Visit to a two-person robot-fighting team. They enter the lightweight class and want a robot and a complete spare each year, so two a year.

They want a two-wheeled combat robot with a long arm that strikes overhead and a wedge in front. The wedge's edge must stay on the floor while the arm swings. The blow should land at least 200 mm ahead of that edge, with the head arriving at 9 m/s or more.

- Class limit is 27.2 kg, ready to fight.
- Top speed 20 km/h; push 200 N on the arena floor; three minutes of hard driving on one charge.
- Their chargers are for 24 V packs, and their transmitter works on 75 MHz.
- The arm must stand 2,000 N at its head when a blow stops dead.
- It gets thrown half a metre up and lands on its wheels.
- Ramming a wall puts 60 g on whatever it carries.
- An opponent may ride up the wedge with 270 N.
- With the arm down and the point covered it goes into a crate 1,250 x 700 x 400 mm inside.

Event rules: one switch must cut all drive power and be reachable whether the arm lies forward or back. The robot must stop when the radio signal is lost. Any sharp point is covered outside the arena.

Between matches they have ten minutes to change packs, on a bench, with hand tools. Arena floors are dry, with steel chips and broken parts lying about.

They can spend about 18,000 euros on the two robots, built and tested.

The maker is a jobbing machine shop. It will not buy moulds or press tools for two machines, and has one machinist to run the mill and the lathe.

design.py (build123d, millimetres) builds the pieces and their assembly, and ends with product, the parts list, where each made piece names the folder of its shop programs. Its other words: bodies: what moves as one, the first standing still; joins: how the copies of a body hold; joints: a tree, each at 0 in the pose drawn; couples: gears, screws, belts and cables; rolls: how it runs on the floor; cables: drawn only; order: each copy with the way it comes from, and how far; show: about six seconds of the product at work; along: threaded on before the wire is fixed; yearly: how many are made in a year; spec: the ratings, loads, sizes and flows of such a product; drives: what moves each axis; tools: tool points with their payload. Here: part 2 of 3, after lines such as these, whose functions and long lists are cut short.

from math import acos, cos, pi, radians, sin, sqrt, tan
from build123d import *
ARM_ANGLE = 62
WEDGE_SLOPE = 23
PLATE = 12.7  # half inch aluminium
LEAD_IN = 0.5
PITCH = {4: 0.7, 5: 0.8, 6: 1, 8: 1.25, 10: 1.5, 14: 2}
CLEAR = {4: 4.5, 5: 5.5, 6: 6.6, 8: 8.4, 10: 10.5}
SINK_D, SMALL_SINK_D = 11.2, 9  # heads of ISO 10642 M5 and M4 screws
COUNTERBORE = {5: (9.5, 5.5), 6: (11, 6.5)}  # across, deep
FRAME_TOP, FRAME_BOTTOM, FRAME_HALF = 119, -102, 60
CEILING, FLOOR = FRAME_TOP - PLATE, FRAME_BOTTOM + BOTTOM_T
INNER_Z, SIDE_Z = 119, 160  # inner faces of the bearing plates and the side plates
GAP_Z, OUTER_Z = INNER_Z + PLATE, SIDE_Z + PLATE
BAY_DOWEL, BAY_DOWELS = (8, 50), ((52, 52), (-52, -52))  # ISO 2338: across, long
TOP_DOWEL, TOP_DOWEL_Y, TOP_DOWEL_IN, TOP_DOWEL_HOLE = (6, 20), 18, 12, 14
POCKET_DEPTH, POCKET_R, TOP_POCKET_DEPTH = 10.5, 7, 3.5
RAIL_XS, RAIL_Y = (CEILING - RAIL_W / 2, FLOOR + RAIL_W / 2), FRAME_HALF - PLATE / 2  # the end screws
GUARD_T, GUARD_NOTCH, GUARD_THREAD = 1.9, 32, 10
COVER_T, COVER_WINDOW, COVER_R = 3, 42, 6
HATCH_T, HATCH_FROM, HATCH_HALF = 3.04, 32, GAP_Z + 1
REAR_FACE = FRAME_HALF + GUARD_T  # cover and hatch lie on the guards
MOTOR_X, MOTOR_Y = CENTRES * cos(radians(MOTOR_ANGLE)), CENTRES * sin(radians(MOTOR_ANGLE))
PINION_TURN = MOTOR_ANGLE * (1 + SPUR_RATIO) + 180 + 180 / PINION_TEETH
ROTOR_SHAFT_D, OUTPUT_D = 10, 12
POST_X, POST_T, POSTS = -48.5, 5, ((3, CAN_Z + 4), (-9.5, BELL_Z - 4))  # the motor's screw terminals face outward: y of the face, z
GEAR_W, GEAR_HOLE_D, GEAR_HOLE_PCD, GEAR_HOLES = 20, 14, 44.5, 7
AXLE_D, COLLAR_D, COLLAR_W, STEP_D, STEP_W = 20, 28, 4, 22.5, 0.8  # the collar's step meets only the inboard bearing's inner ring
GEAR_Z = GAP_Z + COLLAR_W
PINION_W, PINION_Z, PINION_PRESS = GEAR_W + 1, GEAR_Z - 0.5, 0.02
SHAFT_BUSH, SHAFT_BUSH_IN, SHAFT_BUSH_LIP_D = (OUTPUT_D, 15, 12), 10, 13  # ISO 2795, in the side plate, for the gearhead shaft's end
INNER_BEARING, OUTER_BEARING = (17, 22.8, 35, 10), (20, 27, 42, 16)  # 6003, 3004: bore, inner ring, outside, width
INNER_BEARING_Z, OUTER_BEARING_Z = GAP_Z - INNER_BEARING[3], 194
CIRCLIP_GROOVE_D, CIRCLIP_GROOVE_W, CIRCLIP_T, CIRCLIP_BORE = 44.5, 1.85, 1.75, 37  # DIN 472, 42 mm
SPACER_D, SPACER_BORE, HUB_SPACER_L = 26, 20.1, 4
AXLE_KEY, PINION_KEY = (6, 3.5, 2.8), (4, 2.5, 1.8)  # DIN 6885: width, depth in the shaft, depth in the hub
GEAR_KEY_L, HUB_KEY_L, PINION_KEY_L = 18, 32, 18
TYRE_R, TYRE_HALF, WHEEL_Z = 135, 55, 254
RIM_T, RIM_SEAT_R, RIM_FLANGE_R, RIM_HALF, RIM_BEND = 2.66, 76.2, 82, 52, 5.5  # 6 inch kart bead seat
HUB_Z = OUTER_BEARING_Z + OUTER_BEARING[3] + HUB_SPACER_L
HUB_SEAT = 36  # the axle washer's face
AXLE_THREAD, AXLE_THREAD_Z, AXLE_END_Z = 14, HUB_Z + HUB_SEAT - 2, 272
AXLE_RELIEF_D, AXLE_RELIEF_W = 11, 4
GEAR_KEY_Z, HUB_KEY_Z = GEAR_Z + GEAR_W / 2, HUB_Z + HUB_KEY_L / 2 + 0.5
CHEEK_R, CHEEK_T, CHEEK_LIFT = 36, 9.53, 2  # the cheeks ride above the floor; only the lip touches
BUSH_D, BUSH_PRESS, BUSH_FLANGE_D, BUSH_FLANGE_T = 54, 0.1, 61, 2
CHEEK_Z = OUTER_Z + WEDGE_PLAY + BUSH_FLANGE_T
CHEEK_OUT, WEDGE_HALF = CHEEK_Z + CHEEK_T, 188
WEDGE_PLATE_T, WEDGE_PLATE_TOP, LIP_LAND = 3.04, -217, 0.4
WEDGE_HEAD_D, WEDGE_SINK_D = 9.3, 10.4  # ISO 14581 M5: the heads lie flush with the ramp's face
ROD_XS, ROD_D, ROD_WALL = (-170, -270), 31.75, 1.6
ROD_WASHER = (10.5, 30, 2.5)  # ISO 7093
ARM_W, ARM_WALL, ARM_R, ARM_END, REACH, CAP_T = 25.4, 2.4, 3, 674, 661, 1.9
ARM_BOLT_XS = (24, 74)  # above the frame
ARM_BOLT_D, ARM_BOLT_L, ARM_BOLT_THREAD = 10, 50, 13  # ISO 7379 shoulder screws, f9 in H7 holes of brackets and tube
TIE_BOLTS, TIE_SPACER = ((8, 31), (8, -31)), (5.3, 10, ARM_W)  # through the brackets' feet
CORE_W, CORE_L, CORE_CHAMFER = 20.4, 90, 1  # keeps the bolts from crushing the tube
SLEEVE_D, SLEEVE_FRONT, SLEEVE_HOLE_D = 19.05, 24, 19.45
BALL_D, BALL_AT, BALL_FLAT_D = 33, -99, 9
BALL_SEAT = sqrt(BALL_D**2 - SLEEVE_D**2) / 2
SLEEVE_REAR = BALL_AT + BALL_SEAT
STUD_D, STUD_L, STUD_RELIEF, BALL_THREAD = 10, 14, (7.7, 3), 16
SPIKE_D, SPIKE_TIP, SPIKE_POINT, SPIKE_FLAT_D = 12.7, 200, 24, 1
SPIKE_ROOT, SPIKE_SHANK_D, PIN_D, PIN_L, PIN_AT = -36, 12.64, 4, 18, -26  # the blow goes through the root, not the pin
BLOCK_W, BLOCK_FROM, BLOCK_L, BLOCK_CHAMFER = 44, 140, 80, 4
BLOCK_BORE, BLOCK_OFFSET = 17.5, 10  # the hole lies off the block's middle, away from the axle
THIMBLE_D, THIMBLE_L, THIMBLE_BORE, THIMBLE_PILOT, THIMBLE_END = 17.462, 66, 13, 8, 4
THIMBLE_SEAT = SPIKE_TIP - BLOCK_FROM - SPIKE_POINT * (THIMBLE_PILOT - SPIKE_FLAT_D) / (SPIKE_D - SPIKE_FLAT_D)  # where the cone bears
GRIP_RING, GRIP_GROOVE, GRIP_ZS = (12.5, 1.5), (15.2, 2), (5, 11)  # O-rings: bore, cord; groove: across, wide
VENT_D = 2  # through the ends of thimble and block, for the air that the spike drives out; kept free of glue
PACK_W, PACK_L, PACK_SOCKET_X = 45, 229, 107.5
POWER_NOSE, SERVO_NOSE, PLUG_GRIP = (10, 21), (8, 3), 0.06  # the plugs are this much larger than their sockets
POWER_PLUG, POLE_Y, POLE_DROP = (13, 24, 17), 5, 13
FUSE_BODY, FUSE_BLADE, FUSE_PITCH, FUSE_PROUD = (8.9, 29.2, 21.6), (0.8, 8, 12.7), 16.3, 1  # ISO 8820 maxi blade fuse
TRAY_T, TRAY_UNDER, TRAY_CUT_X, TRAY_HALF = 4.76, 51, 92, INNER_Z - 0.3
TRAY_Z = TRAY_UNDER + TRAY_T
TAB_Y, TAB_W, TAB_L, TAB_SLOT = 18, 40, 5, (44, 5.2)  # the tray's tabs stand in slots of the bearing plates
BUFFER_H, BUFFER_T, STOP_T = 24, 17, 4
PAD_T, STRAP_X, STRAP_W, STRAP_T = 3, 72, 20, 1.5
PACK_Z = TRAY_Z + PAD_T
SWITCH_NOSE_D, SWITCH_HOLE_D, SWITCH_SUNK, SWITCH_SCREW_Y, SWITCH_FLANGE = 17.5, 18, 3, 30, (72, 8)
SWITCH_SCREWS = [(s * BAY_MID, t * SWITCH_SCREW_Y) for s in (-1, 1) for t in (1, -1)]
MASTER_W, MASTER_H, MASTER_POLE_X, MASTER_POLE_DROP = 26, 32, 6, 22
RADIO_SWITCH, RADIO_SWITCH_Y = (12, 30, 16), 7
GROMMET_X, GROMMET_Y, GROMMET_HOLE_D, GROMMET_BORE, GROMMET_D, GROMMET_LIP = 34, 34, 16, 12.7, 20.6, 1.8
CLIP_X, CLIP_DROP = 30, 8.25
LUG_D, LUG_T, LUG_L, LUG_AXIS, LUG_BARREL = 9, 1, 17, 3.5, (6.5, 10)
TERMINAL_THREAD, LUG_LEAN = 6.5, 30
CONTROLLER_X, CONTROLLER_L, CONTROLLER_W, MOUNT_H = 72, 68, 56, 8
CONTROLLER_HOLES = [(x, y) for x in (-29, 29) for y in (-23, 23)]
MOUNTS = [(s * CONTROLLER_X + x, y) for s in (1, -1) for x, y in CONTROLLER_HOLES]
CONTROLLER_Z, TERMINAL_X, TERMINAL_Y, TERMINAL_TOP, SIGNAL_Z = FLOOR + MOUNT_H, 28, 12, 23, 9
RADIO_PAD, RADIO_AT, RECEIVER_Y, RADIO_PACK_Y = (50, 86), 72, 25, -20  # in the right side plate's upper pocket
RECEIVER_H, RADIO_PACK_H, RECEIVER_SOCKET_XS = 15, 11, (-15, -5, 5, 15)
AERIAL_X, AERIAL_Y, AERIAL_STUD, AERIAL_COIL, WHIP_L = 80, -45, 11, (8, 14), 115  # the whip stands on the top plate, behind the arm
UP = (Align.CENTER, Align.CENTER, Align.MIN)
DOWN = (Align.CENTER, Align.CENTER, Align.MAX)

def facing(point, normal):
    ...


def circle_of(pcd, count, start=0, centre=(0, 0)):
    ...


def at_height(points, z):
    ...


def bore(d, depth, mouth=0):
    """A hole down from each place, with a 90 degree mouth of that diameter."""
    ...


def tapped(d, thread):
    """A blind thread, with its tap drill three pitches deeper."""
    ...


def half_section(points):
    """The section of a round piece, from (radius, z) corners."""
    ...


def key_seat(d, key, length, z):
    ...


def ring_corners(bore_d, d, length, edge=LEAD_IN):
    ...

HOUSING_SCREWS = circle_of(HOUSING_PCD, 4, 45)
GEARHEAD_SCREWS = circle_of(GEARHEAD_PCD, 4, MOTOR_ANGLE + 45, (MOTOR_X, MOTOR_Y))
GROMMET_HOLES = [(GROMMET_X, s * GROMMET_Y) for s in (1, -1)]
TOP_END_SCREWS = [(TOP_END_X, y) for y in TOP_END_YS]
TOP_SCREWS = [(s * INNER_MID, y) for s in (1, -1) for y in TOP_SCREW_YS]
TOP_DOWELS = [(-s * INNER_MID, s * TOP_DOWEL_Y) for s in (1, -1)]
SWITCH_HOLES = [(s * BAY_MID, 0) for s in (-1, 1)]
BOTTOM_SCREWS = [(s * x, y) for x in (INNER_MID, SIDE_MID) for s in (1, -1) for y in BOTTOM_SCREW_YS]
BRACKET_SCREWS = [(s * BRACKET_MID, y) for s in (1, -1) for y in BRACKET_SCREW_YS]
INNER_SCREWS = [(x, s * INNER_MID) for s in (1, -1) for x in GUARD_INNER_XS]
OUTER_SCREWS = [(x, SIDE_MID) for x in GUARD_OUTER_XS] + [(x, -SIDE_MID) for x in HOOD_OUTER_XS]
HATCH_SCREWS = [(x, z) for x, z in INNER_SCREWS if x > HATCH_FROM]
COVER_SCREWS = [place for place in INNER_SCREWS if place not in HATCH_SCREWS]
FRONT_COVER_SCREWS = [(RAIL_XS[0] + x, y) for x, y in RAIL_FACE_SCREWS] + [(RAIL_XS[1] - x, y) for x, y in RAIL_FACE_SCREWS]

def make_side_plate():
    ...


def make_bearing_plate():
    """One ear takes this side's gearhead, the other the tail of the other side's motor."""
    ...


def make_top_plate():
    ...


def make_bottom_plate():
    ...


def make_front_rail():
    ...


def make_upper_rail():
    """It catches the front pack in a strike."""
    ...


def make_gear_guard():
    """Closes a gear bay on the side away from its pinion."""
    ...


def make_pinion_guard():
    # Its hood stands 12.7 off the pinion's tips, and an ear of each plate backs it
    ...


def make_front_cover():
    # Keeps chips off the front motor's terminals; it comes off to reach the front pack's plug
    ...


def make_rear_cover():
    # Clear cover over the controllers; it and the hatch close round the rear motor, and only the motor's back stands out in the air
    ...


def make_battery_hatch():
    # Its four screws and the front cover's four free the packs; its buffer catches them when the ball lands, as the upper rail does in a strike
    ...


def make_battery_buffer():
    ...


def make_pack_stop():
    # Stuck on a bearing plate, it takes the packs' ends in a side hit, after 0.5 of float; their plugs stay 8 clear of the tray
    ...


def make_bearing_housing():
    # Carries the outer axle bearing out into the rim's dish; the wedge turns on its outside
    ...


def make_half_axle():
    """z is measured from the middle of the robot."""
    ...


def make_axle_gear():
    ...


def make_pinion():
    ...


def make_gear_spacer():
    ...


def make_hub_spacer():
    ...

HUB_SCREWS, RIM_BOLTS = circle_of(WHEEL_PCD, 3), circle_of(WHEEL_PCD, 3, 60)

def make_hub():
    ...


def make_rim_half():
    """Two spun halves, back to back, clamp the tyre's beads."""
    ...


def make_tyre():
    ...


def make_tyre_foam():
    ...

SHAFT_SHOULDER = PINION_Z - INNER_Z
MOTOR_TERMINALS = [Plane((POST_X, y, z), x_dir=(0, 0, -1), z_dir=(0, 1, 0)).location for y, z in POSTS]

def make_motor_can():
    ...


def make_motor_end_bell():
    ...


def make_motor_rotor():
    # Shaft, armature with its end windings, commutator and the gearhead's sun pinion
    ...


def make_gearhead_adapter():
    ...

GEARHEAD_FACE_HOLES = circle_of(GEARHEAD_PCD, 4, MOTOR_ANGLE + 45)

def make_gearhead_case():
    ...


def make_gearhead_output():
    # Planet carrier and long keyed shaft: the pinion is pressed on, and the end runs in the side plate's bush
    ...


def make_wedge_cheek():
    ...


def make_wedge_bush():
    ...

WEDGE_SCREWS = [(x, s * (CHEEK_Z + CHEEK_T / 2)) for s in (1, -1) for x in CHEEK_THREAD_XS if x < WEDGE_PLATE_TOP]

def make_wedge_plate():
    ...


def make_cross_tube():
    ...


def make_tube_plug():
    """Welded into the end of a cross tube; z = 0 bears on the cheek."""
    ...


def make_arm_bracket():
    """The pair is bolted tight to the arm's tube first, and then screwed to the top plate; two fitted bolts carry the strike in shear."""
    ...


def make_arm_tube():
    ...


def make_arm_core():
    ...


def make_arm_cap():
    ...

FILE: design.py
def make_head_sleeve():
    """Welded through the arm: the spike sits in its front, the ball on its rear stud."""
    r, stud, relief, tip = SLEEVE_D / 2, STUD_D / 2, STUD_RELIEF[0] / 2, SLEEVE_REAR - STUD_L
    with BuildPart() as sleeve:
        revolve(half_section([
            (0, tip), (stud - 1.2, tip), (stud, tip + 1.2), (stud, SLEEVE_REAR - STUD_RELIEF[1]), (relief, SLEEVE_REAR - STUD_RELIEF[1]), (relief, SLEEVE_REAR),
            (r, SLEEVE_REAR), (r, SLEEVE_FRONT - 1), (r - 1, SLEEVE_FRONT), (0, SLEEVE_FRONT)]), Axis.Z)
        with Locations((0, 0, SLEEVE_FRONT)):
            bore(SPIKE_D, SLEEVE_FRONT - SPIKE_ROOT, SPIKE_D + 2 * LEAD_IN)
        with Locations(facing((0, r, PIN_AT), (0, 1, 0))):
            bore(PIN_D, SLEEVE_D)
    return sleeve.part


def make_spike():
    r, shank = SPIKE_D / 2, SPIKE_SHANK_D / 2
    with BuildPart() as spike:
        revolve(half_section([
            (0, SPIKE_ROOT), (shank - 1, SPIKE_ROOT), (shank, SPIKE_ROOT + 1), (shank, SLEEVE_FRONT + 1), (r, SLEEVE_FRONT + 1),
            (r, SPIKE_TIP - SPIKE_POINT), (SPIKE_FLAT_D / 2, SPIKE_TIP), (0, SPIKE_TIP)]), Axis.Z)
        with Locations(facing((0, r, PIN_AT), (0, 1, 0))):
            bore(CLEAR[PIN_D], SPIKE_D)
    return spike.part


BALL_POLE = sqrt(BALL_D**2 - BALL_FLAT_D**2) / 2


def make_ball():
    with BuildPart() as ball:
        Sphere(BALL_D / 2)
        with Locations((0, 0, BALL_SEAT)):
            Cylinder(BALL_D, BALL_SEAT + BALL_POLE, align=DOWN, mode=Mode.INTERSECT)
            tapped(STUD_D, BALL_THREAD)
    return ball.part


def make_spike_guard():
    """A block of dense foam round a thimble, pushed over the point in the pits and pulled off to fight."""
    with BuildPart() as block:
        Box(BLOCK_W, BLOCK_W, BLOCK_L, align=UP)
        chamfer(block.edges().group_by(Axis.Z)[0], BLOCK_CHAMFER)
        with Locations(facing((BLOCK_OFFSET, 0, 0), (0, 0, -1))):
            bore(BLOCK_BORE, THIMBLE_L)
        with Locations((BLOCK_OFFSET, 0, BLOCK_L)):
            bore(VENT_D, BLOCK_L - THIMBLE_L)
    return block.part


def make_guard_thimble():
    # It seats on the spike's cone, clear of the point, and two O-rings grip the shank
    r, hole, pilot, groove, wide = THIMBLE_D / 2, THIMBLE_BORE / 2, THIMBLE_PILOT / 2, GRIP_GROOVE[0] / 2, GRIP_GROOVE[1] / 2
    grooves = [corner for z in GRIP_ZS for corner in ((hole, z - wide), (groove, z - wide), (groove, z + wide), (hole, z + wide))]
    with BuildPart() as thimble:
        revolve(half_section([
            (hole + LEAD_IN, 0), (hole, LEAD_IN), *grooves, (hole, THIMBLE_SEAT), (pilot, THIMBLE_SEAT), (pilot, THIMBLE_L - THIMBLE_END),
            (0, THIMBLE_L - THIMBLE_END), (0, THIMBLE_L), (r - 1, THIMBLE_L), (r, THIMBLE_L - 1), (r, 0)]), Axis.Z)
        with Locations((0, 0, THIMBLE_L)):
            bore(VENT_D, THIMBLE_END)
    return thimble.part


# ---- Electrics ----
def battery_tray_outline():
    """Two corners are cut away for the battery plugs."""
    near, far, tip = TAB_Y - TAB_W / 2, TAB_Y + TAB_W / 2, TRAY_HALF + TAB_L
    half = [(TRAY_CUT_X, -PACK_W), (TRAY_CUT_X, near), (tip, near), (tip, far), (TRAY_HALF, far), (TRAY_HALF, PACK_W)]
    with BuildSketch() as outline:
        Polygon(*half, *[(-x, -y) for x, y in half], align=None)
        fillet([v for v in outline.vertices() if abs(abs(v.X) - TRAY_CUT_X) < 0.01], 3)
        chamfer([v for v in outline.vertices() if abs(v.X) > TRAY_HALF + 1], 1)
    return outline.sketch


def make_battery_tray():
    # Bears both packs when the robot rams with its arm laid back: it then gives 6 of the 26 that it stands off the motors
    with BuildPart() as tray:
        extrude(battery_tray_outline(), TRAY_T)
    return tray.part


def battery_pad_outline():
    with BuildSketch() as outline:
        RectangleRounded(2 * TRAY_CUT_X, 2 * PACK_W, 3)
    return outline.sketch


def make_battery_pad():
    with BuildPart() as pad:
        extrude(battery_pad_outline(), PAD_T)
    return pad.part


def radio_pad_outline():
    with BuildSketch() as outline:
        RectangleRounded(*RADIO_PAD, 5)
    return outline.sketch


def make_radio_pad():
    with BuildPart() as pad:
        extrude(radio_pad_outline(), PAD_T)
    return pad.part


def keyed_nose(size, grip=0):
    """The section of a plug and its socket: one corner is cut off."""
    with BuildSketch() as nose:
        Rectangle(size[0] + grip, size[1] + grip)
        chamfer(nose.vertices().sort_by(Axis((0, 0, 0), (1, 1, 0)))[-1], min(size) / 3 + grip)
    return nose.sketch


FUSE_SEAT = PACK_W + FUSE_PROUD - FUSE_BODY[2]


def make_battery_pack():
    """Twenty sub-C cells in four sticks, shrink-wrapped; the end cap has a socket below and a fuse holder above."""
    with BuildPart() as pack:
        with BuildSketch(Plane.YZ):
            with Locations((0, PACK_W / 2)):
                RectangleRounded(PACK_W, PACK_W, PACK_W / 4)
        extrude(amount=PACK_L / 2, both=True)
        extrude(Pos(PACK_SOCKET_X, 0) * keyed_nose(POWER_NOSE), 9, mode=Mode.SUBTRACT)
        with Locations((PACK_SOCKET_X, 0, FUSE_SEAT)):
            Box(FUSE_BODY[0] + 0.5, PACK_W, PACK_W, align=UP, mode=Mode.SUBTRACT)
            with GridLocations(0, FUSE_PITCH, 1, 2):
                Box(FUSE_BLADE[0] - PLUG_GRIP, FUSE_BLADE[1] + 0.5, FUSE_BLADE[2] + 0.5, align=DOWN, mode=Mode.SUBTRACT)
    return pack.part


def make_fuse():
    with BuildPart() as fuse:
        Box(*FUSE_BODY, align=UP)
        with GridLocations(0, FUSE_PITCH, 1, 2):
            Box(*FUSE_BLADE, align=DOWN)
    return fuse.part


def make_battery_plug():
    with BuildPart() as plug:
        Box(*POWER_PLUG, align=DOWN)
        extrude(keyed_nose(POWER_NOSE, PLUG_GRIP), 8)
    return plug.part


def make_battery_strap():
    with BuildPart() as strap:
        for grow, mode in ((STRAP_T, Mode.ADD), (0, Mode.SUBTRACT)):
            with BuildSketch(Plane.YZ) as loop:
                with Locations((0, -grow)):
                    Rectangle(2 * (PACK_W + grow), PACK_Z + PACK_W - TRAY_UNDER + 2 * grow, align=(Align.CENTER, Align.MIN))
                fillet(loop.vertices().group_by(Axis.Y)[-1], PACK_W / 4 + grow)
            extrude(amount=STRAP_W / 2, both=True, mode=mode)
    return strap.part


SWITCH_TOP = PLATE - SWITCH_SUNK
# On each end face one pole: the pack's terminal, then the controller's
MASTER_TERMINALS = [Plane((t * MASTER_POLE_X, s * (GROMMET_Y - LUG_AXIS), -MASTER_POLE_DROP), x_dir=(0, 0, -1), z_dir=(0, s, 0)).location for s in (1, -1) for t in (1, -1)]
RADIO_SWITCH_SOCKET = Plane((0, -RADIO_SWITCH_Y, -RADIO_SWITCH[2]), x_dir=(0, 1, 0), z_dir=(0, 0, 1)).location


def switch_flange(width):
    """It hangs under z = 0 by two threaded inserts; its nose stands sunk in the top plate."""
    Box(width, *SWITCH_FLANGE, align=DOWN)
    Cylinder(SWITCH_NOSE_D / 2, SWITCH_TOP, align=UP)
    with Locations((0, SWITCH_SCREW_Y, 0), (0, -SWITCH_SCREW_Y, 0)):
        bore(4, SWITCH_FLANGE[1])


def make_master_switch():
    """Two poles, one for each drive, turned on and off together with a hexagon key."""
    with BuildPart() as switch:
        Box(MASTER_W, 2 * (GROMMET_Y - LUG_AXIS), MASTER_H, align=DOWN)
        Box(1.5, SWITCH_FLANGE[0], MASTER_H, align=DOWN)  # a barrier between the terminals
        switch_flange(MASTER_W)
        extrude(hexagon(4, SWITCH_TOP), -6, mode=Mode.SUBTRACT)
        with Locations(*MASTER_TERMINALS):
            bore(4, TERMINAL_THREAD)
    return switch.part


def make_ring_lug():
    """The wire leaves along +x."""
    with BuildPart() as lug:
        with BuildSketch():
            Circle(LUG_D / 2)
            Rectangle(LUG_L - LUG_BARREL[1] + 3, 4, align=(Align.MIN, Align.CENTER))
            Circle(2.15, mode=Mode.SUBTRACT)
        extrude(amount=LUG_T)
        with Locations(facing((LUG_L, 0, LUG_AXIS), (1, 0, 0))):
            Cylinder(LUG_BARREL[0] / 2, LUG_BARREL[1], align=DOWN)
    return lug.part


def make_grommet():
    hole, groove, r, web = GROMMET_BORE / 2, GROMMET_HOLE_D / 2, GROMMET_D / 2, PLATE - POCKET_DEPTH
    with BuildPart() as grommet:
        revolve(half_section([
            (hole, -GROMMET_LIP), (r - 1.2, -GROMMET_LIP), (r, 0), (groove, 0), (groove, web), (r, web), (r - 1.2, web + GROMMET_LIP), (hole, web + GROMMET_LIP)]), Axis.Z)
    return grommet.part


def make_cable_clip():
    with BuildPart() as clip:
        Box(16, 16, 1.5, align=DOWN)
        with BuildSketch(Plane.YZ):
            with Locations((0, -CLIP_DROP)):
                SlotOverall(15, 9, rotation=90)
                SlotOverall(11.6, 5.6, rotation=90, mode=Mode.SUBTRACT)
        extrude(amount=4, both=True)
    return clip.part


# Plus and minus in, then the motor's two
CONTROLLER_TERMINALS = [
    *[Plane((CONTROLLER_L / 2, s * TERMINAL_Y, TERMINAL_TOP), x_dir=(0, 0, 1), z_dir=(1, 0, 0)).location * Rot(0, 0, lean) for s, lean in ((1, LUG_LEAN), (-1, 0))],
    *[Pos(-TERMINAL_X, s * TERMINAL_Y, TERMINAL_TOP) * Rot(0, 0, 180) for s in (1, -1)]]


def make_speed_controller():
    """Power comes in at +x; the motor's terminals and the signal socket are at -x; the fan is on top."""
    with BuildPart() as controller:
        with BuildSketch():
            RectangleRounded(CONTROLLER_L, CONTROLLER_W, 3)
        extrude(amount=3)
        Box(CONTROLLER_L, 34, 17, align=UP)
        Box(46, CONTROLLER_W, 17, align=UP)
        with Locations(*at_height(CONTROLLER_HOLES, 3)):
            bore(CLEAR[4], 3)
        for x, top in ((-TERMINAL_X, TERMINAL_TOP), (TERMINAL_X, TERMINAL_TOP + 5)):
            with Locations(*[(x, s * TERMINAL_Y, 17) for s in (1, -1)]):
                Box(CONTROLLER_L - 2 * TERMINAL_X, 9, top - 17, align=UP)
        with Locations(*CONTROLLER_TERMINALS):
            bore(4, TERMINAL_THREAD)
        with BuildSketch(Plane.XY.offset(17)):
            RectangleRounded(40, 40, 3)
            Circle(19, mode=Mode.SUBTRACT)
            Circle(9)
            with PolarLocations(13, 7):
                Rectangle(12, 1.5, rotation=25)
        extrude(amount=11)
        extrude(Plane.YZ.offset(-CONTROLLER_L / 2) * Pos(0, SIGNAL_Z) * keyed_nose(SERVO_NOSE), 6, mode=Mode.SUBTRACT)
    return controller.part


def make_rubber_mount():
    with BuildPart() as mount:
        Cylinder(5, MOUNT_H, align=UP)
        Cylinder(2, 6, align=DOWN)
        with Locations((0, 0, MOUNT_H)):
            bore(4, 6)
    return mount.part


# The two controllers, the supply, the aerial
RECEIVER_SOCKETS = [Plane((x, 0, RECEIVER_H), x_dir=(0, 1, 0), z_dir=(0, 0, -1)).location for x in RECEIVER_SOCKET_XS]


def make_receiver():
    with BuildPart() as receiver:
        Box(46, 32, RECEIVER_H, align=UP)
        fillet(receiver.edges().filter_by(Axis.Z), 2)
        for socket in RECEIVER_SOCKETS:
            extrude(socket * keyed_nose(SERVO_NOSE), 6, mode=Mode.SUBTRACT)
    return receiver.part


def make_servo_plug():
    with BuildPart() as plug:
        extrude(keyed_nose(SERVO_NOSE, PLUG_GRIP), 6, both=True)
    return plug.part


def make_receiver_pack():
    with BuildPart() as pack:
        with BuildSketch(Plane.YZ):
            with Locations((0, RADIO_PACK_H / 2)):
                RectangleRounded(42, RADIO_PACK_H, 4)
        extrude(amount=22, both=True)
    return pack.part


def make_receiver_switch():
    """Its nose has the slider and the jack that charges the receiver's pack; the pack plugs in below."""
    with BuildPart() as switch:
        Box(*RADIO_SWITCH, align=DOWN)
        switch_flange(SWITCH_HOLE_D)
        with Locations((3.5, 1.5, SWITCH_TOP)):
            Box(3, 3, SWITCH_SUNK - 0.5, align=UP)
        with Locations((-3.5, 0, SWITCH_TOP)):
            bore(3.6, 12)
        extrude(RADIO_SWITCH_SOCKET * keyed_nose(SERVO_NOSE), 6, mode=Mode.SUBTRACT)
    return switch.part


def make_aerial():
    with BuildPart() as aerial:
        Cylinder(2, AERIAL_STUD, align=DOWN)
        Cylinder(AERIAL_COIL[0] / 2, AERIAL_COIL[1], align=UP)
        Cylinder(0.6, WHIP_L, align=UP)
    return aerial.part


# ---- Standard parts ----
def shank_corners(d, length):
    return [(0, -length), (d / 2 - 0.5, -length), (d / 2, 0.5 - length)]


def hexagon(across, z):
    with BuildSketch(Plane.XY.offset(z)) as section:
        RegularPolygon(across / 2, 6, major_radius=False)
    return section.sketch


def make_cap_screw(d, length):
    head, key = {5: (8.5, 4), 6: (10, 5)}[d]
    with BuildPart() as screw:
        revolve(half_section([*shank_corners(d, length), (d / 2, 0), (head / 2, 0), (head / 2, d - 0.5), (head / 2 - 0.5, d), (0, d)]), Axis.Z)
        extrude(hexagon(key, d), -0.55 * d, mode=Mode.SUBTRACT)
    return screw.part


def make_button_screw(d, length):
    head, key = {4: (7.6, 2.5), 5: (9.5, 3), 6: (10.5, 4), 8: (14, 5), 10: (17.5, 6)}[d]
    high = 0.55 * d
    with BuildPart() as screw:
        with BuildSketch(Plane.XZ):
            with BuildLine():
                Polyline((head / 5, high), (0, high), *shank_corners(d, length), (d / 2, 0), (head / 2, 0), (head / 2, 0.15 * high))
                RadiusArc((head / 2, 0.15 * high), (head / 5, high), -0.55 * head)
            make_face()
        revolve(axis=Axis.Z)
        extrude(hexagon(key, high), -0.6 * high, mode=Mode.SUBTRACT)
    return screw.part


def make_countersunk_screw(d, length):
    head, key = {4: (SMALL_SINK_D, 2.5), 5: (SINK_D, 3)}[d]
    with BuildPart() as screw:
        revolve(half_section([*shank_corners(d, length), (d / 2, (d - head) / 2), (head / 2, 0), (0, 0)]), Axis.Z)
        extrude(hexagon(key, 0), -0.44 * d, mode=Mode.SUBTRACT)
    return screw.part


def make_wedge_screw(length):
    head, sink = WEDGE_HEAD_D / 2, WEDGE_SINK_D / 2
    with BuildPart() as screw:
        revolve(half_section([*shank_corners(5, length), (2.5, 2.5 - sink), (head, head - sink), (head, 0), (0, 0)]), Axis.Z)
        with BuildSketch():  # hexalobular socket
            Circle(1.6)
            with PolarLocations(1.7, 6):
                Circle(0.55)
        extrude(amount=-1.5, mode=Mode.SUBTRACT)
    return screw.part


def make_shoulder_screw():
    r, end = (ARM_BOLT_D - 0.03) / 2, ARM_BOLT_L + ARM_BOLT_THREAD
    with BuildPart() as screw:
        revolve(half_section([
            *shank_corners(8, end), (4, -ARM_BOLT_L), (r - 0.3, -ARM_BOLT_L), (r, 0.3 - ARM_BOLT_L), (r, 0), (8, 0), (8, 6.3), (7.3, 7), (0, 7)]), Axis.Z)
        extrude(hexagon(5, 7), -4.2, mode=Mode.SUBTRACT)
    return screw.part


def make_dowel(d, length):
    with BuildPart() as dowel:
        Cylinder(d / 2, length, align=UP)
        chamfer(dowel.edges().filter_by(GeomType.CIRCLE), d / 10)
    return dowel.part


def make_shaft_bush():
    # as it sits in its H7 seat
    with BuildPart() as bush:
        revolve(half_section(ring_corners(SHAFT_BUSH[0] + 0.02, SHAFT_BUSH[1] + 0.04, SHAFT_BUSH[2], 0.3)), Axis.Z)
    return bush.part


def make_o_ring(hole, cord):
    with BuildPart() as ring:
        Torus((hole + cord) / 2, cord / 2)
    return ring.part


def make_lock_nut(d):
    across, high, collar = {5: (8, 4.7, 6.2), 6: (10, 5.2, 7), 8: (13, 6.8, 9.2), 14: (21, 12.8, 17)}[d]
    with BuildPart() as nut:
        extrude(hexagon(across, 0), high)
        with Locations((0, 0, high)):
            Cone(0.47 * across, 0.4 * across, collar - high, align=UP)
        Hole(d / 2)
    return nut.part


def make_circlip():
    with BuildPart() as clip:
        with BuildSketch():
            Circle(CIRCLIP_GROOVE_D / 2)
            Circle(CIRCLIP_BORE / 2, mode=Mode.SUBTRACT)
            Rectangle(CIRCLIP_GROOVE_D, 12, align=(Align.MIN, Align.CENTER), mode=Mode.SUBTRACT)
            with Locations(*[circle_of(CIRCLIP_BORE, 1, turn)[0] for turn in (25, -25)]):
                Circle(3)
                Circle(1.25, mode=Mode.SUBTRACT)
        extrude(amount=CIRCLIP_T)
    return clip.part


def make_washer(hole, d, thick):
    with BuildPart() as washer:
        Cylinder(d / 2, thick, align=UP)
        Hole(hole / 2)
    return washer.part


def make_inner_ring(bearing):
    # balls, cage and shields are part of the outer ring
    with BuildPart() as ring:
        revolve(half_section(ring_corners(bearing[0], bearing[1], bearing[3], 0.3)), Axis.Z)
    return ring.part


def make_outer_ring(bearing):
    with BuildPart() as ring:
        revolve(half_section(ring_corners(bearing[1] + 0.5, bearing[2], bearing[3], 0.3)), Axis.Z)
    return ring.part


def make_key(d, key, length):
    """Drawn as it lies in a shaft of diameter d."""
    with BuildPart() as bar:
        extrude(key_seat(d, key, length, 0), key[0])
    return bar.part


def make_spring_pin():
    # 4.5 across when free; drawn nearly as it sits in its drilled hole
    with BuildPart() as pin:
        revolve(half_section(ring_corners(PIN_D - 1.6, PIN_D + 0.08, PIN_L, 0.3)), Axis.Z, 345)
    return pin.part


# ---- Places ----
FRAME = Pos(0, 0, TYRE_R) * Rot(0, -ARM_ANGLE, 0)
WEDGE = Pos(0, 0, TYRE_R) * Rot(0, -WEDGE_SLOPE, 0)
HALVES = (Rot(90, 0, 0), Rot(-90, 0, 0))  # left, right: the right drive is the left one turned about the arm
FLIP = Rot(180, 0, 0)
SIDES = [FRAME * half for half in HALVES]
MOTORS = [side * Pos(MOTOR_X, MOTOR_Y, INNER_Z) for side in SIDES]
SHAFTS = [motor * Rot(0, 0, PINION_TURN) for motor in MOTORS]
WHEELS = [side * Pos(0, 0, WHEEL_Z) for side in SIDES]
WEDGE_SIDES = [WEDGE * half for half in HALVES]
DECK = FRAME * Location(Plane((0, 0, 0), x_dir=(0, 1, 0), z_dir=(1, 0, 0)))
DECK_ENDS = [DECK, DECK * Rot(0, 0, 180)]
CONTROLLERS = [end * Pos(CONTROLLER_X, 0, CONTROLLER_Z) for end in DECK_ENDS]
FACES = [FRAME, FRAME * FLIP]  # front, rear
MASTER, RADIO_SWITCH_AT = (DECK * Pos(x, y, CEILING) for x, y in SWITCH_HOLES)
RADIO = SIDES[1] * Pos(RADIO_AT, 0, SIDE_Z + POCKET_DEPTH) * FLIP
RECEIVER = RADIO * Pos(0, RECEIVER_Y, PAD_T)
HEAD = FRAME * Pos(REACH, 0, 0)
SIGNAL_SOCKET = Plane.YZ.offset(-CONTROLLER_L / 2).location * Pos(0, SIGNAL_Z)
TERMINALS = [*[unit * place for unit in CONTROLLERS for place in CONTROLLER_TERMINALS], *[motor * place for motor in MOTORS for place in MOTOR_TERMINALS],
             *[MASTER * place for place in MASTER_TERMINALS]]

if __name__ == "__main__":
    side_plate, bearing_plate, gear_guard, pinion_guard = make_side_plate(), make_bearing_plate(), make_gear_guard(), make_pinion_guard()
    housing, half_axle, axle_gear, pinion = make_bearing_housing(), make_half_axle(), make_axle_gear(), make_pinion()
    gear_spacer, hub_spacer, hub, rim_half, tyre, tyre_foam = make_gear_spacer(), make_hub_spacer(), make_hub(), make_rim_half(), make_tyre(), make_tyre_foam()
    motor_can, end_bell, rotor = make_motor_can(), make_motor_end_bell(), make_motor_rotor()
    adapter, gearhead_case, gearhead_output = make_gearhead_adapter(), make_gearhead_case(), make_gearhead_output()
    cheek, bush, cross_tube, tube_plug, bracket = make_wedge_cheek(), make_wedge_bush(), make_cross_tube(), make_tube_plug(), make_arm_bracket()
    pack, battery_plug, strap, pack_stop = make_battery_pack(), make_battery_plug(), make_battery_strap(), make_pack_stop()
    controller, mount, servo_plug, fuse, circlip = make_speed_controller(), make_rubber_mount(), make_servo_plug(), make_fuse(), make_circlip()
    lug, grommet, cable_clip, grip_ring = make_ring_lug(), make_grommet(), make_cable_clip(), make_o_ring(*GRIP_RING)
    small_inner, small_outer = make_inner_ring(INNER_BEARING), make_outer_ring(INNER_BEARING)
    large_inner, large_outer = make_inner_ring(OUTER_BEARING), make_outer_ring(OUTER_BEARING)
    shaft_bush, bay_dowel, top_dowel = make_shaft_bush(), make_dowel(*BAY_DOWEL), make_dowel(*TOP_DOWEL)
    gear_key, hub_key, pinion_key = make_key(AXLE_D, AXLE_KEY, GEAR_KEY_L), make_key(AXLE_D, AXLE_KEY, HUB_KEY_L), make_key(OUTPUT_D, PINION_KEY, PINION_KEY_L)
    top_screw, housing_screw, switch_screw = make_countersunk_screw(5, 25), make_countersunk_screw(5, 12), make_countersunk_screw(4, 20)
    rail_screw, bracket_screw, wheel_screw, gearhead_screw = make_cap_screw(6, 25), make_cap_screw(6, 20), make_cap_screw(6, 16), make_cap_screw(5, 16)
    terminal_screw, mount_screw, guard_screw, cover_screw = (make_button_screw(4, length) for length in (6, 8, 10, 12))
    bottom_screw, tie_bolt, rim_bolt, tube_screw = make_button_screw(5, 16), make_button_screw(5, 60), make_button_screw(6, 14), make_button_screw(10, 30)
    wedge_screw, arm_bolt = make_wedge_screw(12), make_shoulder_screw()
    tie_nut, rim_nut, arm_nut, axle_nut = make_lock_nut(5), make_lock_nut(6), make_lock_nut(8), make_lock_nut(AXLE_THREAD)
    arm_washer, axle_washer, tube_washer, tie_spacer = make_washer(8.4, 16, 1.6), make_washer(15, 28, 2.5), make_washer(*ROD_WASHER), make_washer(*TIE_SPACER)

    assembly = Compound(children=[
        WEDGE * Pos(0, 0, CHEEK_R) * make_wedge_plate(),  # Wedge plate-1
        *[WEDGE_SIDES[0] * Pos(0, 0, z) * cheek for z in (CHEEK_Z, -CHEEK_OUT)],  # Wedge cheek
        *[side * Pos(0, 0, CHEEK_Z - BUSH_FLANGE_T) * bush for side in WEDGE_SIDES],  # Wedge bush
        *[WEDGE_SIDES[0] * Pos(x, 0, 0) * cross_tube for x in ROD_XS],  # Cross tube
        *[side * Pos(x, 0, CHEEK_Z) * FLIP * tube_plug for side in WEDGE_SIDES for x in ROD_XS],  # Tube plug
        *[side * Pos(x, 0, CHEEK_OUT) * tube_washer for side in WEDGE_SIDES for x in ROD_XS],  # Tube washer
        *[side * Pos(x, 0, CHEEK_OUT + ROD_WASHER[2]) * tube_screw for side in WEDGE_SIDES for x in ROD_XS],  # Tube screw
        *[WEDGE * Pos(x, y, CHEEK_R + WEDGE_PLATE_T) * wedge_screw for x, y in WEDGE_SCREWS],  # Wedge screw
        *[side * Pos(0, 0, SIDE_Z) * side_plate for side in SIDES],  # Side plate
        *[side * Pos(0, 0, INNER_Z) * bearing_plate for side in SIDES],  # Bearing plate
        DECK * Pos(0, 0, CEILING) * make_top_plate(),  # Top plate-1
        DECK * Pos(0, 0, FRAME_BOTTOM) * make_bottom_plate(),  # Bottom plate-1
        FRAME * Pos(RAIL_XS[0], 0, RAIL_Y) * make_upper_rail(),  # Upper rail-1
        FRAME * Pos(RAIL_XS[1], 0, RAIL_Y) * make_front_rail(),  # Front rail-1
        *[face * Pos(0, 0, FRAME_HALF) * gear_guard for face in FACES],  # Gear guard
        *[face * Pos(0, 0, FRAME_HALF) * pinion_guard for face in FACES],  # Pinion guard
        FRAME * Pos(0, 0, FRAME_HALF) * make_front_cover(),  # Front cover-1
        FRAME * Pos(0, 0, -REAR_FACE - COVER_T) * make_rear_cover(),  # Rear cover-1
        FRAME * Pos(0, 0, -REAR_FACE - HATCH_T) * make_battery_hatch(),  # Battery hatch-1
        FRAME * Pos(PACK_Z + PACK_W / 2, 0, -REAR_FACE) * make_battery_buffer(),  # Battery buffer-1
        *[side * Pos(PACK_Z + PACK_W / 2, 0, INNER_Z - STOP_T) * pack_stop for side in SIDES],  # Pack stop
        *[side * Pos(x, y, (INNER_Z + OUTER_Z - BAY_DOWEL[1]) / 2) * bay_dowel for side in SIDES for x, y in BAY_DOWELS],  # Bay dowel
        *[DECK * Pos(x, y, CEILING - TOP_DOWEL_IN) * top_dowel for x, y in TOP_DOWELS],  # Top dowel
        *[side * Pos(x, y, OUTER_Z) * top_screw for side in SIDES for x, y in TOP_END_SCREWS],  # Top screw
        *[DECK * Pos(x, y, FRAME_TOP) * top_screw for x, y in TOP_SCREWS],  # Top screw
        *[DECK * Pos(x, y, FRAME_BOTTOM) * FLIP * bottom_screw for x, y in BOTTOM_SCREWS],  # Bottom screw
        *[side * Pos(x, s * RAIL_Y, GAP_Z) * rail_screw for side, s in zip(SIDES, (1, -1)) for x in RAIL_XS],  # Rail screw
        *[FRAME * Pos(x, y, FRAME_HALF + COVER_T) * guard_screw for x, y in FRONT_COVER_SCREWS],  # Front cover screw
        *[FACES[0] * Pos(x, y, FRAME_HALF + GUARD_T) * guard_screw for x, y in INNER_SCREWS + OUTER_SCREWS],  # Guard screw
        *[FACES[1] * Pos(x, y, FRAME_HALF + GUARD_T) * guard_screw for x, y in OUTER_SCREWS],  # Guard screw
        *[FACES[1] * Pos(x, y, REAR_FACE + COVER_T) * cover_screw for x, y in COVER_SCREWS],  # Cover screw
        *[FACES[1] * Pos(x, y, REAR_FACE + HATCH_T) * cover_screw for x, y in HATCH_SCREWS],  # Hatch screw
        *[side * Pos(0, 0, SIDE_Z) * housing for side in SIDES],  # Bearing housing
        *[side * Pos(x, y, SIDE_Z) * FLIP * housing_screw for side in SIDES for x, y in HOUSING_SCREWS],  # Housing screw
        *[side * Pos(0, 0, INNER_BEARING_Z) * small_outer for side in SIDES],  # Inboard bearing outer
        *[side * Pos(0, 0, INNER_BEARING_Z) * small_inner for side in SIDES],  # Inboard bearing inner
        *[side * Pos(0, 0, OUTER_BEARING_Z) * large_outer for side in SIDES],  # Outboard bearing outer
        *[side * Pos(0, 0, OUTER_BEARING_Z) * large_inner for side in SIDES],  # Outboard bearing inner
        *[side * Pos(0, 0, OUTER_BEARING_Z - CIRCLIP_T) * circlip for side in SIDES],  # Circlip
        *[motor * motor_can for motor in MOTORS],  # Motor can
        *[motor * end_bell for motor in MOTORS],  # Motor end bell
        *[motor * rotor for motor in MOTORS],  # Motor rotor
        *[motor * adapter for motor in MOTORS],  # Gearhead adapter
        *[motor * gearhead_case for motor in MOTORS],  # Gearhead case
        *[shaft * gearhead_output for shaft in SHAFTS],  # Gearhead output
        *[side * Pos(x, y, GAP_Z - COUNTERBORE[5][1]) * gearhead_screw for side in SIDES for x, y in GEARHEAD_SCREWS],  # Gearhead screw
        *[shaft * Pos(0, 0, SHAFT_SHOULDER + PINION_W / 2) * pinion_key for shaft in SHAFTS],  # Pinion key
        *[shaft * Pos(0, 0, SHAFT_SHOULDER) * pinion for shaft in SHAFTS],  # Pinion
        *[side * Pos(MOTOR_X, MOTOR_Y, SIDE_Z + SHAFT_BUSH_IN - SHAFT_BUSH[2]) * shaft_bush for side in SIDES],  # Shaft bush
        *[side * half_axle for side in SIDES],  # Half axle
        *[side * Pos(0, 0, GEAR_KEY_Z) * gear_key for side in SIDES],  # Gear key
        *[side * Pos(0, 0, GEAR_Z) * axle_gear for side in SIDES],  # Axle gear
        *[side * Pos(0, 0, GEAR_Z + GEAR_W) * gear_spacer for side in SIDES],  # Gear spacer
        *[side * Pos(0, 0, HUB_Z - HUB_SPACER_L) * hub_spacer for side in SIDES],  # Hub spacer
        *[side * Pos(0, 0, HUB_KEY_Z) * hub_key for side in SIDES],  # Hub key
        *[side * Pos(0, 0, HUB_Z) * hub for side in SIDES],  # Hub
        *[side * Pos(0, 0, HUB_Z + HUB_SEAT) * axle_washer for side in SIDES],  # Axle washer
        *[side * Pos(0, 0, HUB_Z + HUB_SEAT + 2.5) * axle_nut for side in SIDES],  # Axle nut
        *[wheel * turn * rim_half for wheel in WHEELS for turn in (FLIP, Pos())],  # Rim half
        *[wheel * tyre for wheel in WHEELS],  # Tyre
        *[wheel * tyre_foam for wheel in WHEELS],  # Tyre foam
        *[wheel * Pos(x, y, RIM_T) * wheel_screw for wheel in WHEELS for x, y in HUB_SCREWS],  # Wheel screw
        *[wheel * Pos(x, y, RIM_T) * rim_bolt for wheel in WHEELS for x, y in RIM_BOLTS],  # Rim bolt
        *[wheel * Pos(x, y, -RIM_T) * FLIP * rim_nut for wheel in WHEELS for x, y in RIM_BOLTS],  # Rim nut
        *[side * Pos(FRAME_TOP, 0, ARM_W / 2) * bracket for side in SIDES],  # Arm bracket
        *[DECK * Pos(x, y, CEILING + COUNTERBORE[6][1]) * FLIP * bracket_screw for x, y in BRACKET_SCREWS],  # Bracket screw
        FRAME * Pos(FRAME_TOP, 0, 0) * make_arm_tube(),  # Arm tube-1
        SIDES[0] * Pos(FRAME_TOP, 0, -CORE_W / 2) * make_arm_core(),  # Arm core-1
        DECK * Pos(0, 0, ARM_END) * make_arm_cap(),  # Arm cap-1
        *[SIDES[0] * Pos(FRAME_TOP + x, 0, ARM_W / 2 + PLATE) * arm_bolt for x in ARM_BOLT_XS],  # Arm bolt
        *[SIDES[1] * Pos(FRAME_TOP + x, 0, ARM_W / 2 + PLATE) * arm_washer for x in ARM_BOLT_XS],  # Arm washer
        *[SIDES[1] * Pos(FRAME_TOP + x, 0, ARM_W / 2 + PLATE + 1.6) * arm_nut for x in ARM_BOLT_XS],  # Arm nut
        *[SIDES[0] * Pos(FRAME_TOP + x, y, -ARM_W / 2) * tie_spacer for x, y in TIE_BOLTS],  # Tie spacer
        *[SIDES[0] * Pos(FRAME_TOP + x, y, ARM_W / 2 + PLATE) * tie_bolt for x, y in TIE_BOLTS],  # Tie bolt
        *[SIDES[1] * Pos(FRAME_TOP + x, y, ARM_W / 2 + PLATE) * tie_nut for x, y in TIE_BOLTS],  # Tie nut
        HEAD * make_head_sleeve(),  # Head sleeve-1
        HEAD * make_spike(),  # Spike-1
        HEAD * Pos(0, PIN_L / 2, PIN_AT) * HALVES[0] * make_spring_pin(),  # Spike pin-1

        HEAD * Pos(0, 0, BALL_AT) * make_ball(),  # Ball-1
        HEAD * Pos(-BLOCK_OFFSET, 0, BLOCK_FROM) * make_spike_guard(),  # Spike guard-1
        HEAD * Pos(0, 0, BLOCK_FROM) * make_guard_thimble(),  # Guard thimble-1
        *[HEAD * Pos(0, 0, BLOCK_FROM + z) * grip_ring for z in GRIP_ZS],  # Grip ring
        DECK * Pos(0, 0, TRAY_UNDER) * make_battery_tray(),  # Battery tray-1
        DECK * Pos(0, 0, TRAY_Z) * make_battery_pad(),  # Battery pad-1
        *[end * Pos(0, -PACK_W / 2, PACK_Z) * pack for end in DECK_ENDS],  # Battery pack
        *[end * Pos(PACK_SOCKET_X, -PACK_W / 2, PACK_Z + FUSE_SEAT) * fuse for end in DECK_ENDS],  # Fuse
        *[end * Pos(PACK_SOCKET_X, -PACK_W / 2, PACK_Z) * battery_plug for end in DECK_ENDS],  # Battery plug
        *[end * Pos(STRAP_X, 0, TRAY_UNDER) * strap for end in DECK_ENDS],  # Battery strap
        MASTER * make_master_switch(),  # Master switch-1
        RADIO_SWITCH_AT * make_receiver_switch(),  # Receiver switch-1
        *[DECK * Pos(x, y, FRAME_TOP) * switch_screw for x, y in SWITCH_SCREWS],  # Switch screw
        *[terminal * lug for terminal in TERMINALS],  # Ring lug
        *[terminal * Pos(0, 0, LUG_T) * terminal_screw for terminal in TERMINALS],  # Terminal screw
        *[side * Pos(x, y, INNER_Z) * grommet for side, holes in zip(SIDES, (GROMMET_HOLES, GROMMET_HOLES[1:])) for x, y in holes],  # Grommet
        *[DECK * Pos(s * CLIP_X, GROMMET_Y, TRAY_UNDER) * cable_clip for s in (1, -1)],  # Cable clip
        *[DECK * Pos(x, y, FLOOR) * mount for x, y in MOUNTS],  # Rubber mount
        *[place * controller for place in CONTROLLERS],  # Speed controller
        *[DECK * Pos(x, y, CONTROLLER_Z + 3) * mount_screw for x, y in MOUNTS],  # Mount screw
        RADIO * make_radio_pad(),  # Radio pad-1
        RECEIVER * make_receiver(),  # Receiver-1
        RADIO * Pos(0, RADIO_PACK_Y, PAD_T) * make_receiver_pack(),  # Receiver pack-1
        *[RECEIVER * socket * servo_plug for socket in RECEIVER_SOCKETS],  # Servo plug
        *[place * SIGNAL_SOCKET * servo_plug for place in CONTROLLERS],  # Servo plug
        RADIO_SWITCH_AT * RADIO_SWITCH_SOCKET * servo_plug,  # Servo plug
        DECK * Pos(AERIAL_X, AERIAL_Y, FRAME_TOP) * make_aerial(),  # Aerial-1
    ])


# ---- Product ----
def copies(name, last, first=1):
    return [f"{name}-{k}" for k in range(first, last + 1)]


def way(place, *direction):
    return list((place * Pos(*direction)).position - place.position)


def spot(place, *point):
    return list((place * Pos(*point)).position)


def made(folder, material, finish, **more):
    return {"folder": folder, "material": material, "finish": finish, **more}


def bought(name, finish, material, grams, **more):
    return {"bought": name, "finish": finish, "material": material, "grams": grams, **more}


def thread(d, start, end, male=False):
    return {"male": male, "d": d, "pitch": PITCH[d], "from": list(start), "to": list(end)}


def terminal_threads(places, depth=TERMINAL_THREAD):
    return [thread(4, spot(place, 0, 0, 0), spot(place, 0, 0, -depth)) for place in places]


ALUMINIUM, STRONG_ALUMINIUM = "aluminium 6061-T6", "aluminium 7075-T6"
GREY, RED, BLACK = "#9a9da6 paint", "#7d1a2a anodised aluminium", "black paint"
# The motor weighs 3.2 kg, its gearhead 0.6. The can's grams are 1030 of steel and 430 of ferrite.
GEARMOTOR = "brushed DC motor 24 V 950 W, 6100 rpm, 6 N m at stall, with suppression capacitors and planetary gearbox 5:1 for 40 N m peak"
AXLE_BEARING = "double-row ball bearing 3004 ZZ, 20 x 42 x 16"
SWITCH_THREADS = terminal_threads([Pos(0, s * SWITCH_SCREW_Y) for s in (1, -1)], SWITCH_FLANGE[1])
TYRE = "foam-filled kart rain tyre 10.5 x 4.50-6"
PIECES = {
    "Side plate": made("side_plate", ALUMINIUM, RED),
    "Bearing plate": made("bearing_plate", ALUMINIUM, RED),
    "Top plate": made("top_plate", STRONG_ALUMINIUM, RED),
    "Bottom plate": made("bottom_plate", STRONG_ALUMINIUM, RED),
    "Front rail": made("front_rail", ALUMINIUM, RED),
    "Upper rail": made("upper_rail", ALUMINIUM, RED),
    "Gear guard": made("gear_guard", ALUMINIUM, RED),
    "Pinion guard": made("pinion_guard", ALUMINIUM, RED),
    "Front cover": made("front_cover", "PC", "clear"),
    "Rear cover": made("rear_cover", "PC", "clear"),
    "Battery hatch": made("battery_hatch", STRONG_ALUMINIUM, RED),
    "Battery buffer": made("battery_buffer", "foam", "black foam"),
    "Pack stop": made("pack_stop", "rubber", "black rubber"),
    "Bearing housing": made("bearing_housing", ALUMINIUM, "#4b4a45 hard anodised aluminium"),
    "Half axle": made("half_axle", "alloy steel 42CrMo4", "blackened steel", threads=[thread(AXLE_THREAD, (0, 0, AXLE_END_Z), (0, 0, AXLE_THREAD_Z + AXLE_RELIEF_W), True)]),
    "Axle gear": made("axle_gear", "case-hardening steel 16MnCr5", "steel"),
    "Pinion": made("pinion", "case-hardening steel 16MnCr5", "steel"),
    "Gear spacer": made("gear_spacer", ALUMINIUM, "aluminium"),
    "Hub spacer": made("hub_spacer", "stainless steel 304", "stainless steel"),
    "Hub": made("hub", ALUMINIUM, RED),
    "Rim half": made("rim_half", ALUMINIUM, "aluminium"),
    "Wedge cheek": made("wedge_cheek", ALUMINIUM, RED),
    "Wedge bush": made("wedge_bush", "phosphor bronze", "bronze"),
    "Wedge plate": made("wedge_plate", STRONG_ALUMINIUM, GREY),
    "Cross tube": made("cross_tube", ALUMINIUM, BLACK),
    "Tube plug": made("tube_plug", ALUMINIUM, BLACK),
    "Arm bracket": made("arm_bracket", ALUMINIUM, RED),
    "Arm tube": made("arm_tube", "alloy steel 42CrMo4", BLACK),
    "Arm core": made("arm_core", ALUMINIUM, "aluminium"),
    "Arm cap": made("arm_cap", "mild steel S235", BLACK),
    "Head sleeve": made("head_sleeve", "structural steel S355", BLACK, threads=[thread(STUD_D, (0, 0, SLEEVE_REAR - STUD_L), (0, 0, SLEEVE_REAR - STUD_RELIEF[1]), True)]),
    "Spike": made("spike", "alloy steel 42CrMo4", "blackened steel"),
    "Ball": made("ball", "steel C45", "blackened steel", threads=[thread(STUD_D, (0, 0, BALL_SEAT), (0, 0, BALL_SEAT - BALL_THREAD))]),
    "Spike guard": made("spike_guard", "foam", "#d6b38a foam"),
    "Guard thimble": made("guard_thimble", ALUMINIUM, "aluminium"),
    "Battery tray": made("battery_tray", STRONG_ALUMINIUM, "aluminium"),
    "Battery pad": made("battery_pad", "foam", "black foam"),
    "Radio pad": made("radio_pad", "foam", "black foam"),
    "Tyre": bought(TYRE, "black rubber", "rubber", 1050),
    "Tyre foam": bought(TYRE, "grey foam", "foam", 450),
    "Motor can": bought(GEARMOTOR, "#4a4b50 paint", "steel", 1460),
    "Motor end bell": bought(GEARMOTOR, "aluminium", "aluminium", 150, threads=terminal_threads(MOTOR_TERMINALS, POST_T)),
    "Motor rotor": bought(GEARMOTOR, "copper", "steel", 1620),
    "Gearhead adapter": bought(GEARMOTOR, "#c9a24a anodised aluminium", "aluminium", 100),
    "Gearhead case": bought(GEARMOTOR, "stainless steel", "steel", 320, threads=[thread(5, (x, y, 0), (x, y, -10.5)) for x, y in GEARHEAD_FACE_HOLES]),
    "Gearhead output": bought(GEARMOTOR, "steel", "steel", 210),
    "Battery pack": bought("NiCd battery pack 24 V 2.4 Ah, 20 sub-C cells of 60 g, with socket and fuse holder", "#a5cdb4 plastic", "PVC", 1280),
    "Fuse": bought("maxi blade fuse 32 V 50 A", "red plastic", "PA6", 6),
    "Battery plug": bought("two-pole keyed battery plug 120 A, 250 A surge", "red plastic", "PC", 14),
    "Battery strap": bought("hook-and-loop cinch strap 20 x 350", "black fabric", "fabric", 8, flexible=True),
    "Master switch": bought("two-pole master switch 24 V 100 A, 1000 A surge, hexagon key", "white plastic", "HDPE", 120, threads=SWITCH_THREADS + terminal_threads(MASTER_TERMINALS)),
    "Speed controller": bought("reversing speed controller 24 V 120 A, 300 A peak, with fan, status lamp, isolated signal input and failsafe", "black plastic", "ABS", 115,
                               threads=terminal_threads(CONTROLLER_TERMINALS)),
    "Ring lug": bought("sleeved heavy ring lug M4 for 10 gauge wire", "tin", "copper", 2.5),
    "Grommet": bought("rubber grommet, 12.7 bore, for a 16 hole", "black rubber", "rubber", 1),
    "Cable clip": bought("self-adhesive cable tie mount with its tie", "black plastic", "PA6", 1),
    "Rubber mount": bought("rubber bobbin mount 10 x 8, M4 male and female", "black rubber", "rubber", 3, threads=[thread(4, (0, 0, 0), (0, 0, -6), True), thread(4, (0, 0, MOUNT_H), (0, 0, MOUNT_H - 6))]),
    "Receiver": bought("PCM radio receiver 75 MHz 4.8 V with failsafe", "black plastic", "ABS", 30),
    "Receiver pack": bought("NiCd receiver battery 4.8 V 300 mAh with resettable fuse", "#a5cdb4 plastic", "PVC", 50),
    "Servo plug": bought("three-pole keyed servo plug 3 A", "black plastic", "PA6", 1),
    "Receiver switch": bought("boxed slide switch 12 V 3 A with charging jack", "black plastic", "PA6", 15, threads=SWITCH_THREADS),
    "Aerial": bought("base-loaded whip aerial 75 MHz, insulated M4 stud", "black plastic", "ABS", 3, threads=[thread(4, (0, 0, 0), (0, 0, -AERIAL_STUD), True)]),
    "Inboard bearing outer": {"bought": "BEARING 6003"},
    "Inboard bearing inner": {"bought": "BEARING 6003"},
    "Outboard bearing outer": bought(AXLE_BEARING, "steel", "steel", 65),
    "Outboard bearing inner": bought(AXLE_BEARING, "steel", "steel", 30),
    "Shaft bush": bought("sintered bronze bush ISO 2795 12 x 15 x 12", "bronze", "sintered bronze", 5),
    "Bay dowel": {"bought": "ISO2338 8x50"},
    "Top dowel": {"bought": "ISO2338 6x20"},
    "Grip ring": {"bought": "ORING 12.5x1.5"},
    "Circlip": bought("internal circlip DIN 472 42 x 1.75", "blackened steel", "spring steel", 5, flexible=True),
    "Gear key": bought("parallel key DIN 6885 A 6 x 6 x 18", "steel", "steel", 4),
    "Hub key": bought("parallel key DIN 6885 A 6 x 6 x 32", "steel", "steel", 9),
    "Pinion key": bought("parallel key DIN 6885 A 4 x 4 x 18", "steel", "steel", 2),
    "Tie spacer": bought("round spacer 5.3 x 10 x 25.4", "black anodised aluminium", "aluminium", 4),
    "Tube washer": bought("large washer 10.5 x 30 x 2.5", "zinc steel", "steel", 12),
    "Arm washer": {"bought": "ISO7089 M8"},
    "Axle washer": {"bought": "ISO7089 M14"},
    "Top screw": {"bought": "ISO10642 M5x25", "finish": "zinc steel"},
    "Bottom screw": {"bought": "ISO7380 M5x16"},
    "Housing screw": {"bought": "ISO10642 M5x12"},
    "Rail screw": {"bought": "ISO4762 M6x25"},
    "Bracket screw": {"bought": "ISO4762 M6x20"},
    "Wheel screw": {"bought": "ISO4762 M6x16", "finish": "blackened steel"},
    "Gearhead screw": {"bought": "ISO4762 M5x16"},
    "Switch screw": {"bought": "ISO10642 M4x20"},
    "Front cover screw": {"bought": "ISO7380 M4x10", "finish": "zinc steel"},
    "Guard screw": {"bought": "ISO7380 M4x10", "finish": "zinc steel"},
    "Cover screw": {"bought": "ISO7380 M4x12", "finish": "zinc steel"},
    "Hatch screw": {"bought": "ISO7380 M4x12", "finish": "zinc steel"},
    "Terminal screw": {"bought": "ISO7380 M4x6", "finish": "zinc steel"},
    "Mount screw": {"bought": "ISO7380 M4x8"},
    "Wedge screw": bought("hexalobular countersunk screw ISO 14581 M5 x 12", "blackened steel", "steel", 2, threads=[thread(5, (0, 0, -2.7), (0, 0, -12), True)]),
    "Rim bolt": {"bought": "ISO7380 M6x14", "finish": "zinc steel"},
    "Arm bolt": bought("socket shoulder screw ISO 7379 10 x 50, M8 thread, 12.9", "steel", "steel", 45,
                       threads=[thread(8, (0, 0, -ARM_BOLT_L), (0, 0, -ARM_BOLT_L - ARM_BOLT_THREAD), True)]),
    "Tie bolt": {"bought": "ISO7380 M5x60", "finish": "zinc steel"},
    "Tie nut": {"bought": "ISO7040 M5"},
    "Tube screw": {"bought": "ISO7380 M10x30", "finish": "zinc steel"},
    "Rim nut": {"bought": "ISO7040 M6"},
    "Arm nut": {"bought": "ISO7040 M8"},
    "Axle nut": {"bought": "ISO7040 M14", "finish": "#c9a24a zinc steel"},
    "Spike pin": bought("slotted spring pin ISO 8752 4 x 18", "blackened steel", "spring steel", 1),
}


# The two halves' copies: k = 1 is the left, k = 2 the right.
def half(k, *names, each=1):
    return [copy for name in names for copy in copies(name, k * each, (k - 1) * each + 1)]


def put(names, direction=None, travel=30):
    step = {"put": [names] if isinstance(names, str) else names}
    return {**step, "from": direction, "travel": travel} if direction else step


def against(direction):
    return [-v for v in direction]


ALONG, FRONT, SLOPE_UP = way(FRAME, 1, 0, 0), way(FRAME, 0, 0, 1), way(WEDGE, 0, 0, 1)
OUT = {1: [0, -1, 0], 2: [0, 1, 0]}
HAND = {1: "left", 2: "right"}
AXLE_AT, AXLE_AXIS = [0, 0, TYRE_R], [0, -1, 0]

BODIES = {
    "wedge": ["Wedge plate-1", *copies("Wedge cheek", 2), *copies("Wedge bush", 2), *copies("Cross tube", 2),
              *[copy for name in ("Tube plug", "Tube washer", "Tube screw", "Wedge screw") for copy in copies(name, 4)]],
    "frame": [copy for name, count in {
        "Side plate": 2, "Bearing plate": 2, "Top plate": 1, "Bottom plate": 1, "Front rail": 1, "Upper rail": 1, "Gear guard": 2, "Pinion guard": 2,
        "Rear cover": 1, "Bay dowel": 4, "Top dowel": 2, "Top screw": 14, "Bottom screw": 12, "Rail screw": 4, "Front cover": 1, "Front cover screw": 4, "Guard screw": 28,
        "Cover screw": 4, "Battery hatch": 1, "Battery buffer": 1, "Hatch screw": 4, "Circlip": 2, "Bearing housing": 2, "Housing screw": 8, "Shaft bush": 2,
        "Inboard bearing outer": 2, "Outboard bearing outer": 2, "Motor can": 2, "Motor end bell": 2, "Gearhead adapter": 2, "Gearhead case": 2,
        "Gearhead screw": 8, "Arm bracket": 2, "Bracket screw": 8, "Arm tube": 1, "Arm core": 1, "Arm cap": 1, "Arm bolt": 2, "Arm washer": 2,
        "Arm nut": 2, "Tie spacer": 2, "Tie bolt": 2, "Tie nut": 2, "Head sleeve": 1, "Spike": 1, "Spike pin": 1, "Ball": 1, "Spike guard": 1,
        "Guard thimble": 1, "Grip ring": 2, "Battery tray": 1, "Fuse": 2, "Battery pad": 1, "Pack stop": 2, "Battery pack": 2, "Battery plug": 2,
        "Battery strap": 2, "Master switch": 1, "Switch screw": 4, "Ring lug": 16, "Terminal screw": 16, "Grommet": 3, "Cable clip": 2,
        "Rubber mount": 8, "Speed controller": 2, "Mount screw": 8, "Radio pad": 1, "Receiver": 1, "Receiver pack": 1, "Servo plug": 7,
        "Receiver switch": 1, "Aerial": 1}.items() for copy in copies(name, count)],
}
# The range runs from the ball on the floor to the guard on the floor. The guard is pulled off to fight; the bare spike then goes on
# to the floor at 112.4, and the arm would clear the wedge through more than half a turn
SWING_RANGE = [-63.6, 110.2]
JOINTS = [{"name": "swing", "type": "hinge", "on": "wedge", "moves": "frame", "at": AXLE_AT, "axis": AXLE_AXIS, "range": SWING_RANGE, "holds_by": "load", "posed": True}]
# Screws and the ball's stud take thread locker; the nuts have nylon collars. The locker cracks polycarbonate and ABS, so the cover, mount
# and terminal screws have a nylon patch in its place. The covers' are only snugged, to 0.3 N m above the patch's drag.
JOINS = [
    *[[f"Wedge bush-{k}", f"Wedge cheek-{k}", "press"] for k in (1, 2)],
    *[[f"Tube plug-{k}", f"Cross tube-{2 - k % 2}", "weld"] for k in range(1, 5)],  # TIG
    ["Head sleeve-1", "Arm tube-1", "weld"], ["Arm cap-1", "Arm tube-1", "weld"],  # TIG
    ["Spike pin-1", "Head sleeve-1", "press"], ["Guard thimble-1", "Spike guard-1", "glue"],  # epoxy
    *[[ring, gripped, "press"] for ring in copies("Grip ring", 2) for gripped in ("Spike-1", "Guard thimble-1")],
    ["Battery pad-1", "Battery tray-1", "glue"], ["Radio pad-1", "Side plate-2", "glue"], ["Battery buffer-1", "Battery hatch-1", "glue"],  # self-adhesive foam
    ["Receiver-1", "Radio pad-1", "glue"], ["Receiver pack-1", "Radio pad-1", "glue"],  # double-sided tape
    *[[clip, "Battery tray-1", "glue"] for clip in copies("Cable clip", 2)],  # self-adhesive
    *[[strap, held, "tie"] for strap in copies("Battery strap", 2) for held in ("Battery tray-1", *copies("Battery pack", 2))],
    *[[f"Grommet-{k}", f"Bearing plate-{(k + 1) // 2}", "snap"] for k in (1, 2, 3)],
    *[[plug, "Receiver-1", "press"] for plug in copies("Servo plug", 4)],
    ["Servo plug-5", "Speed controller-1", "press"], ["Servo plug-6", "Speed controller-2", "press"], ["Servo plug-7", "Receiver switch-1", "press"],
]
COUPLES, DRIVES, DRIVE_GROUPS, SIDE_GROUPS, WHEEL_GROUPS = [], [], [], [], []
MOTOR_RPM, STALL_NM, SLIP_NM = 6100, 75, 16  # the motor running free; the wheel at the motor's 160 A, and when the tyre slips at 37 A
GEARMOTOR_PARTS = ("Motor can", "Motor end bell", "Motor rotor", "Gearhead adapter", "Gearhead case", "Gearhead output")
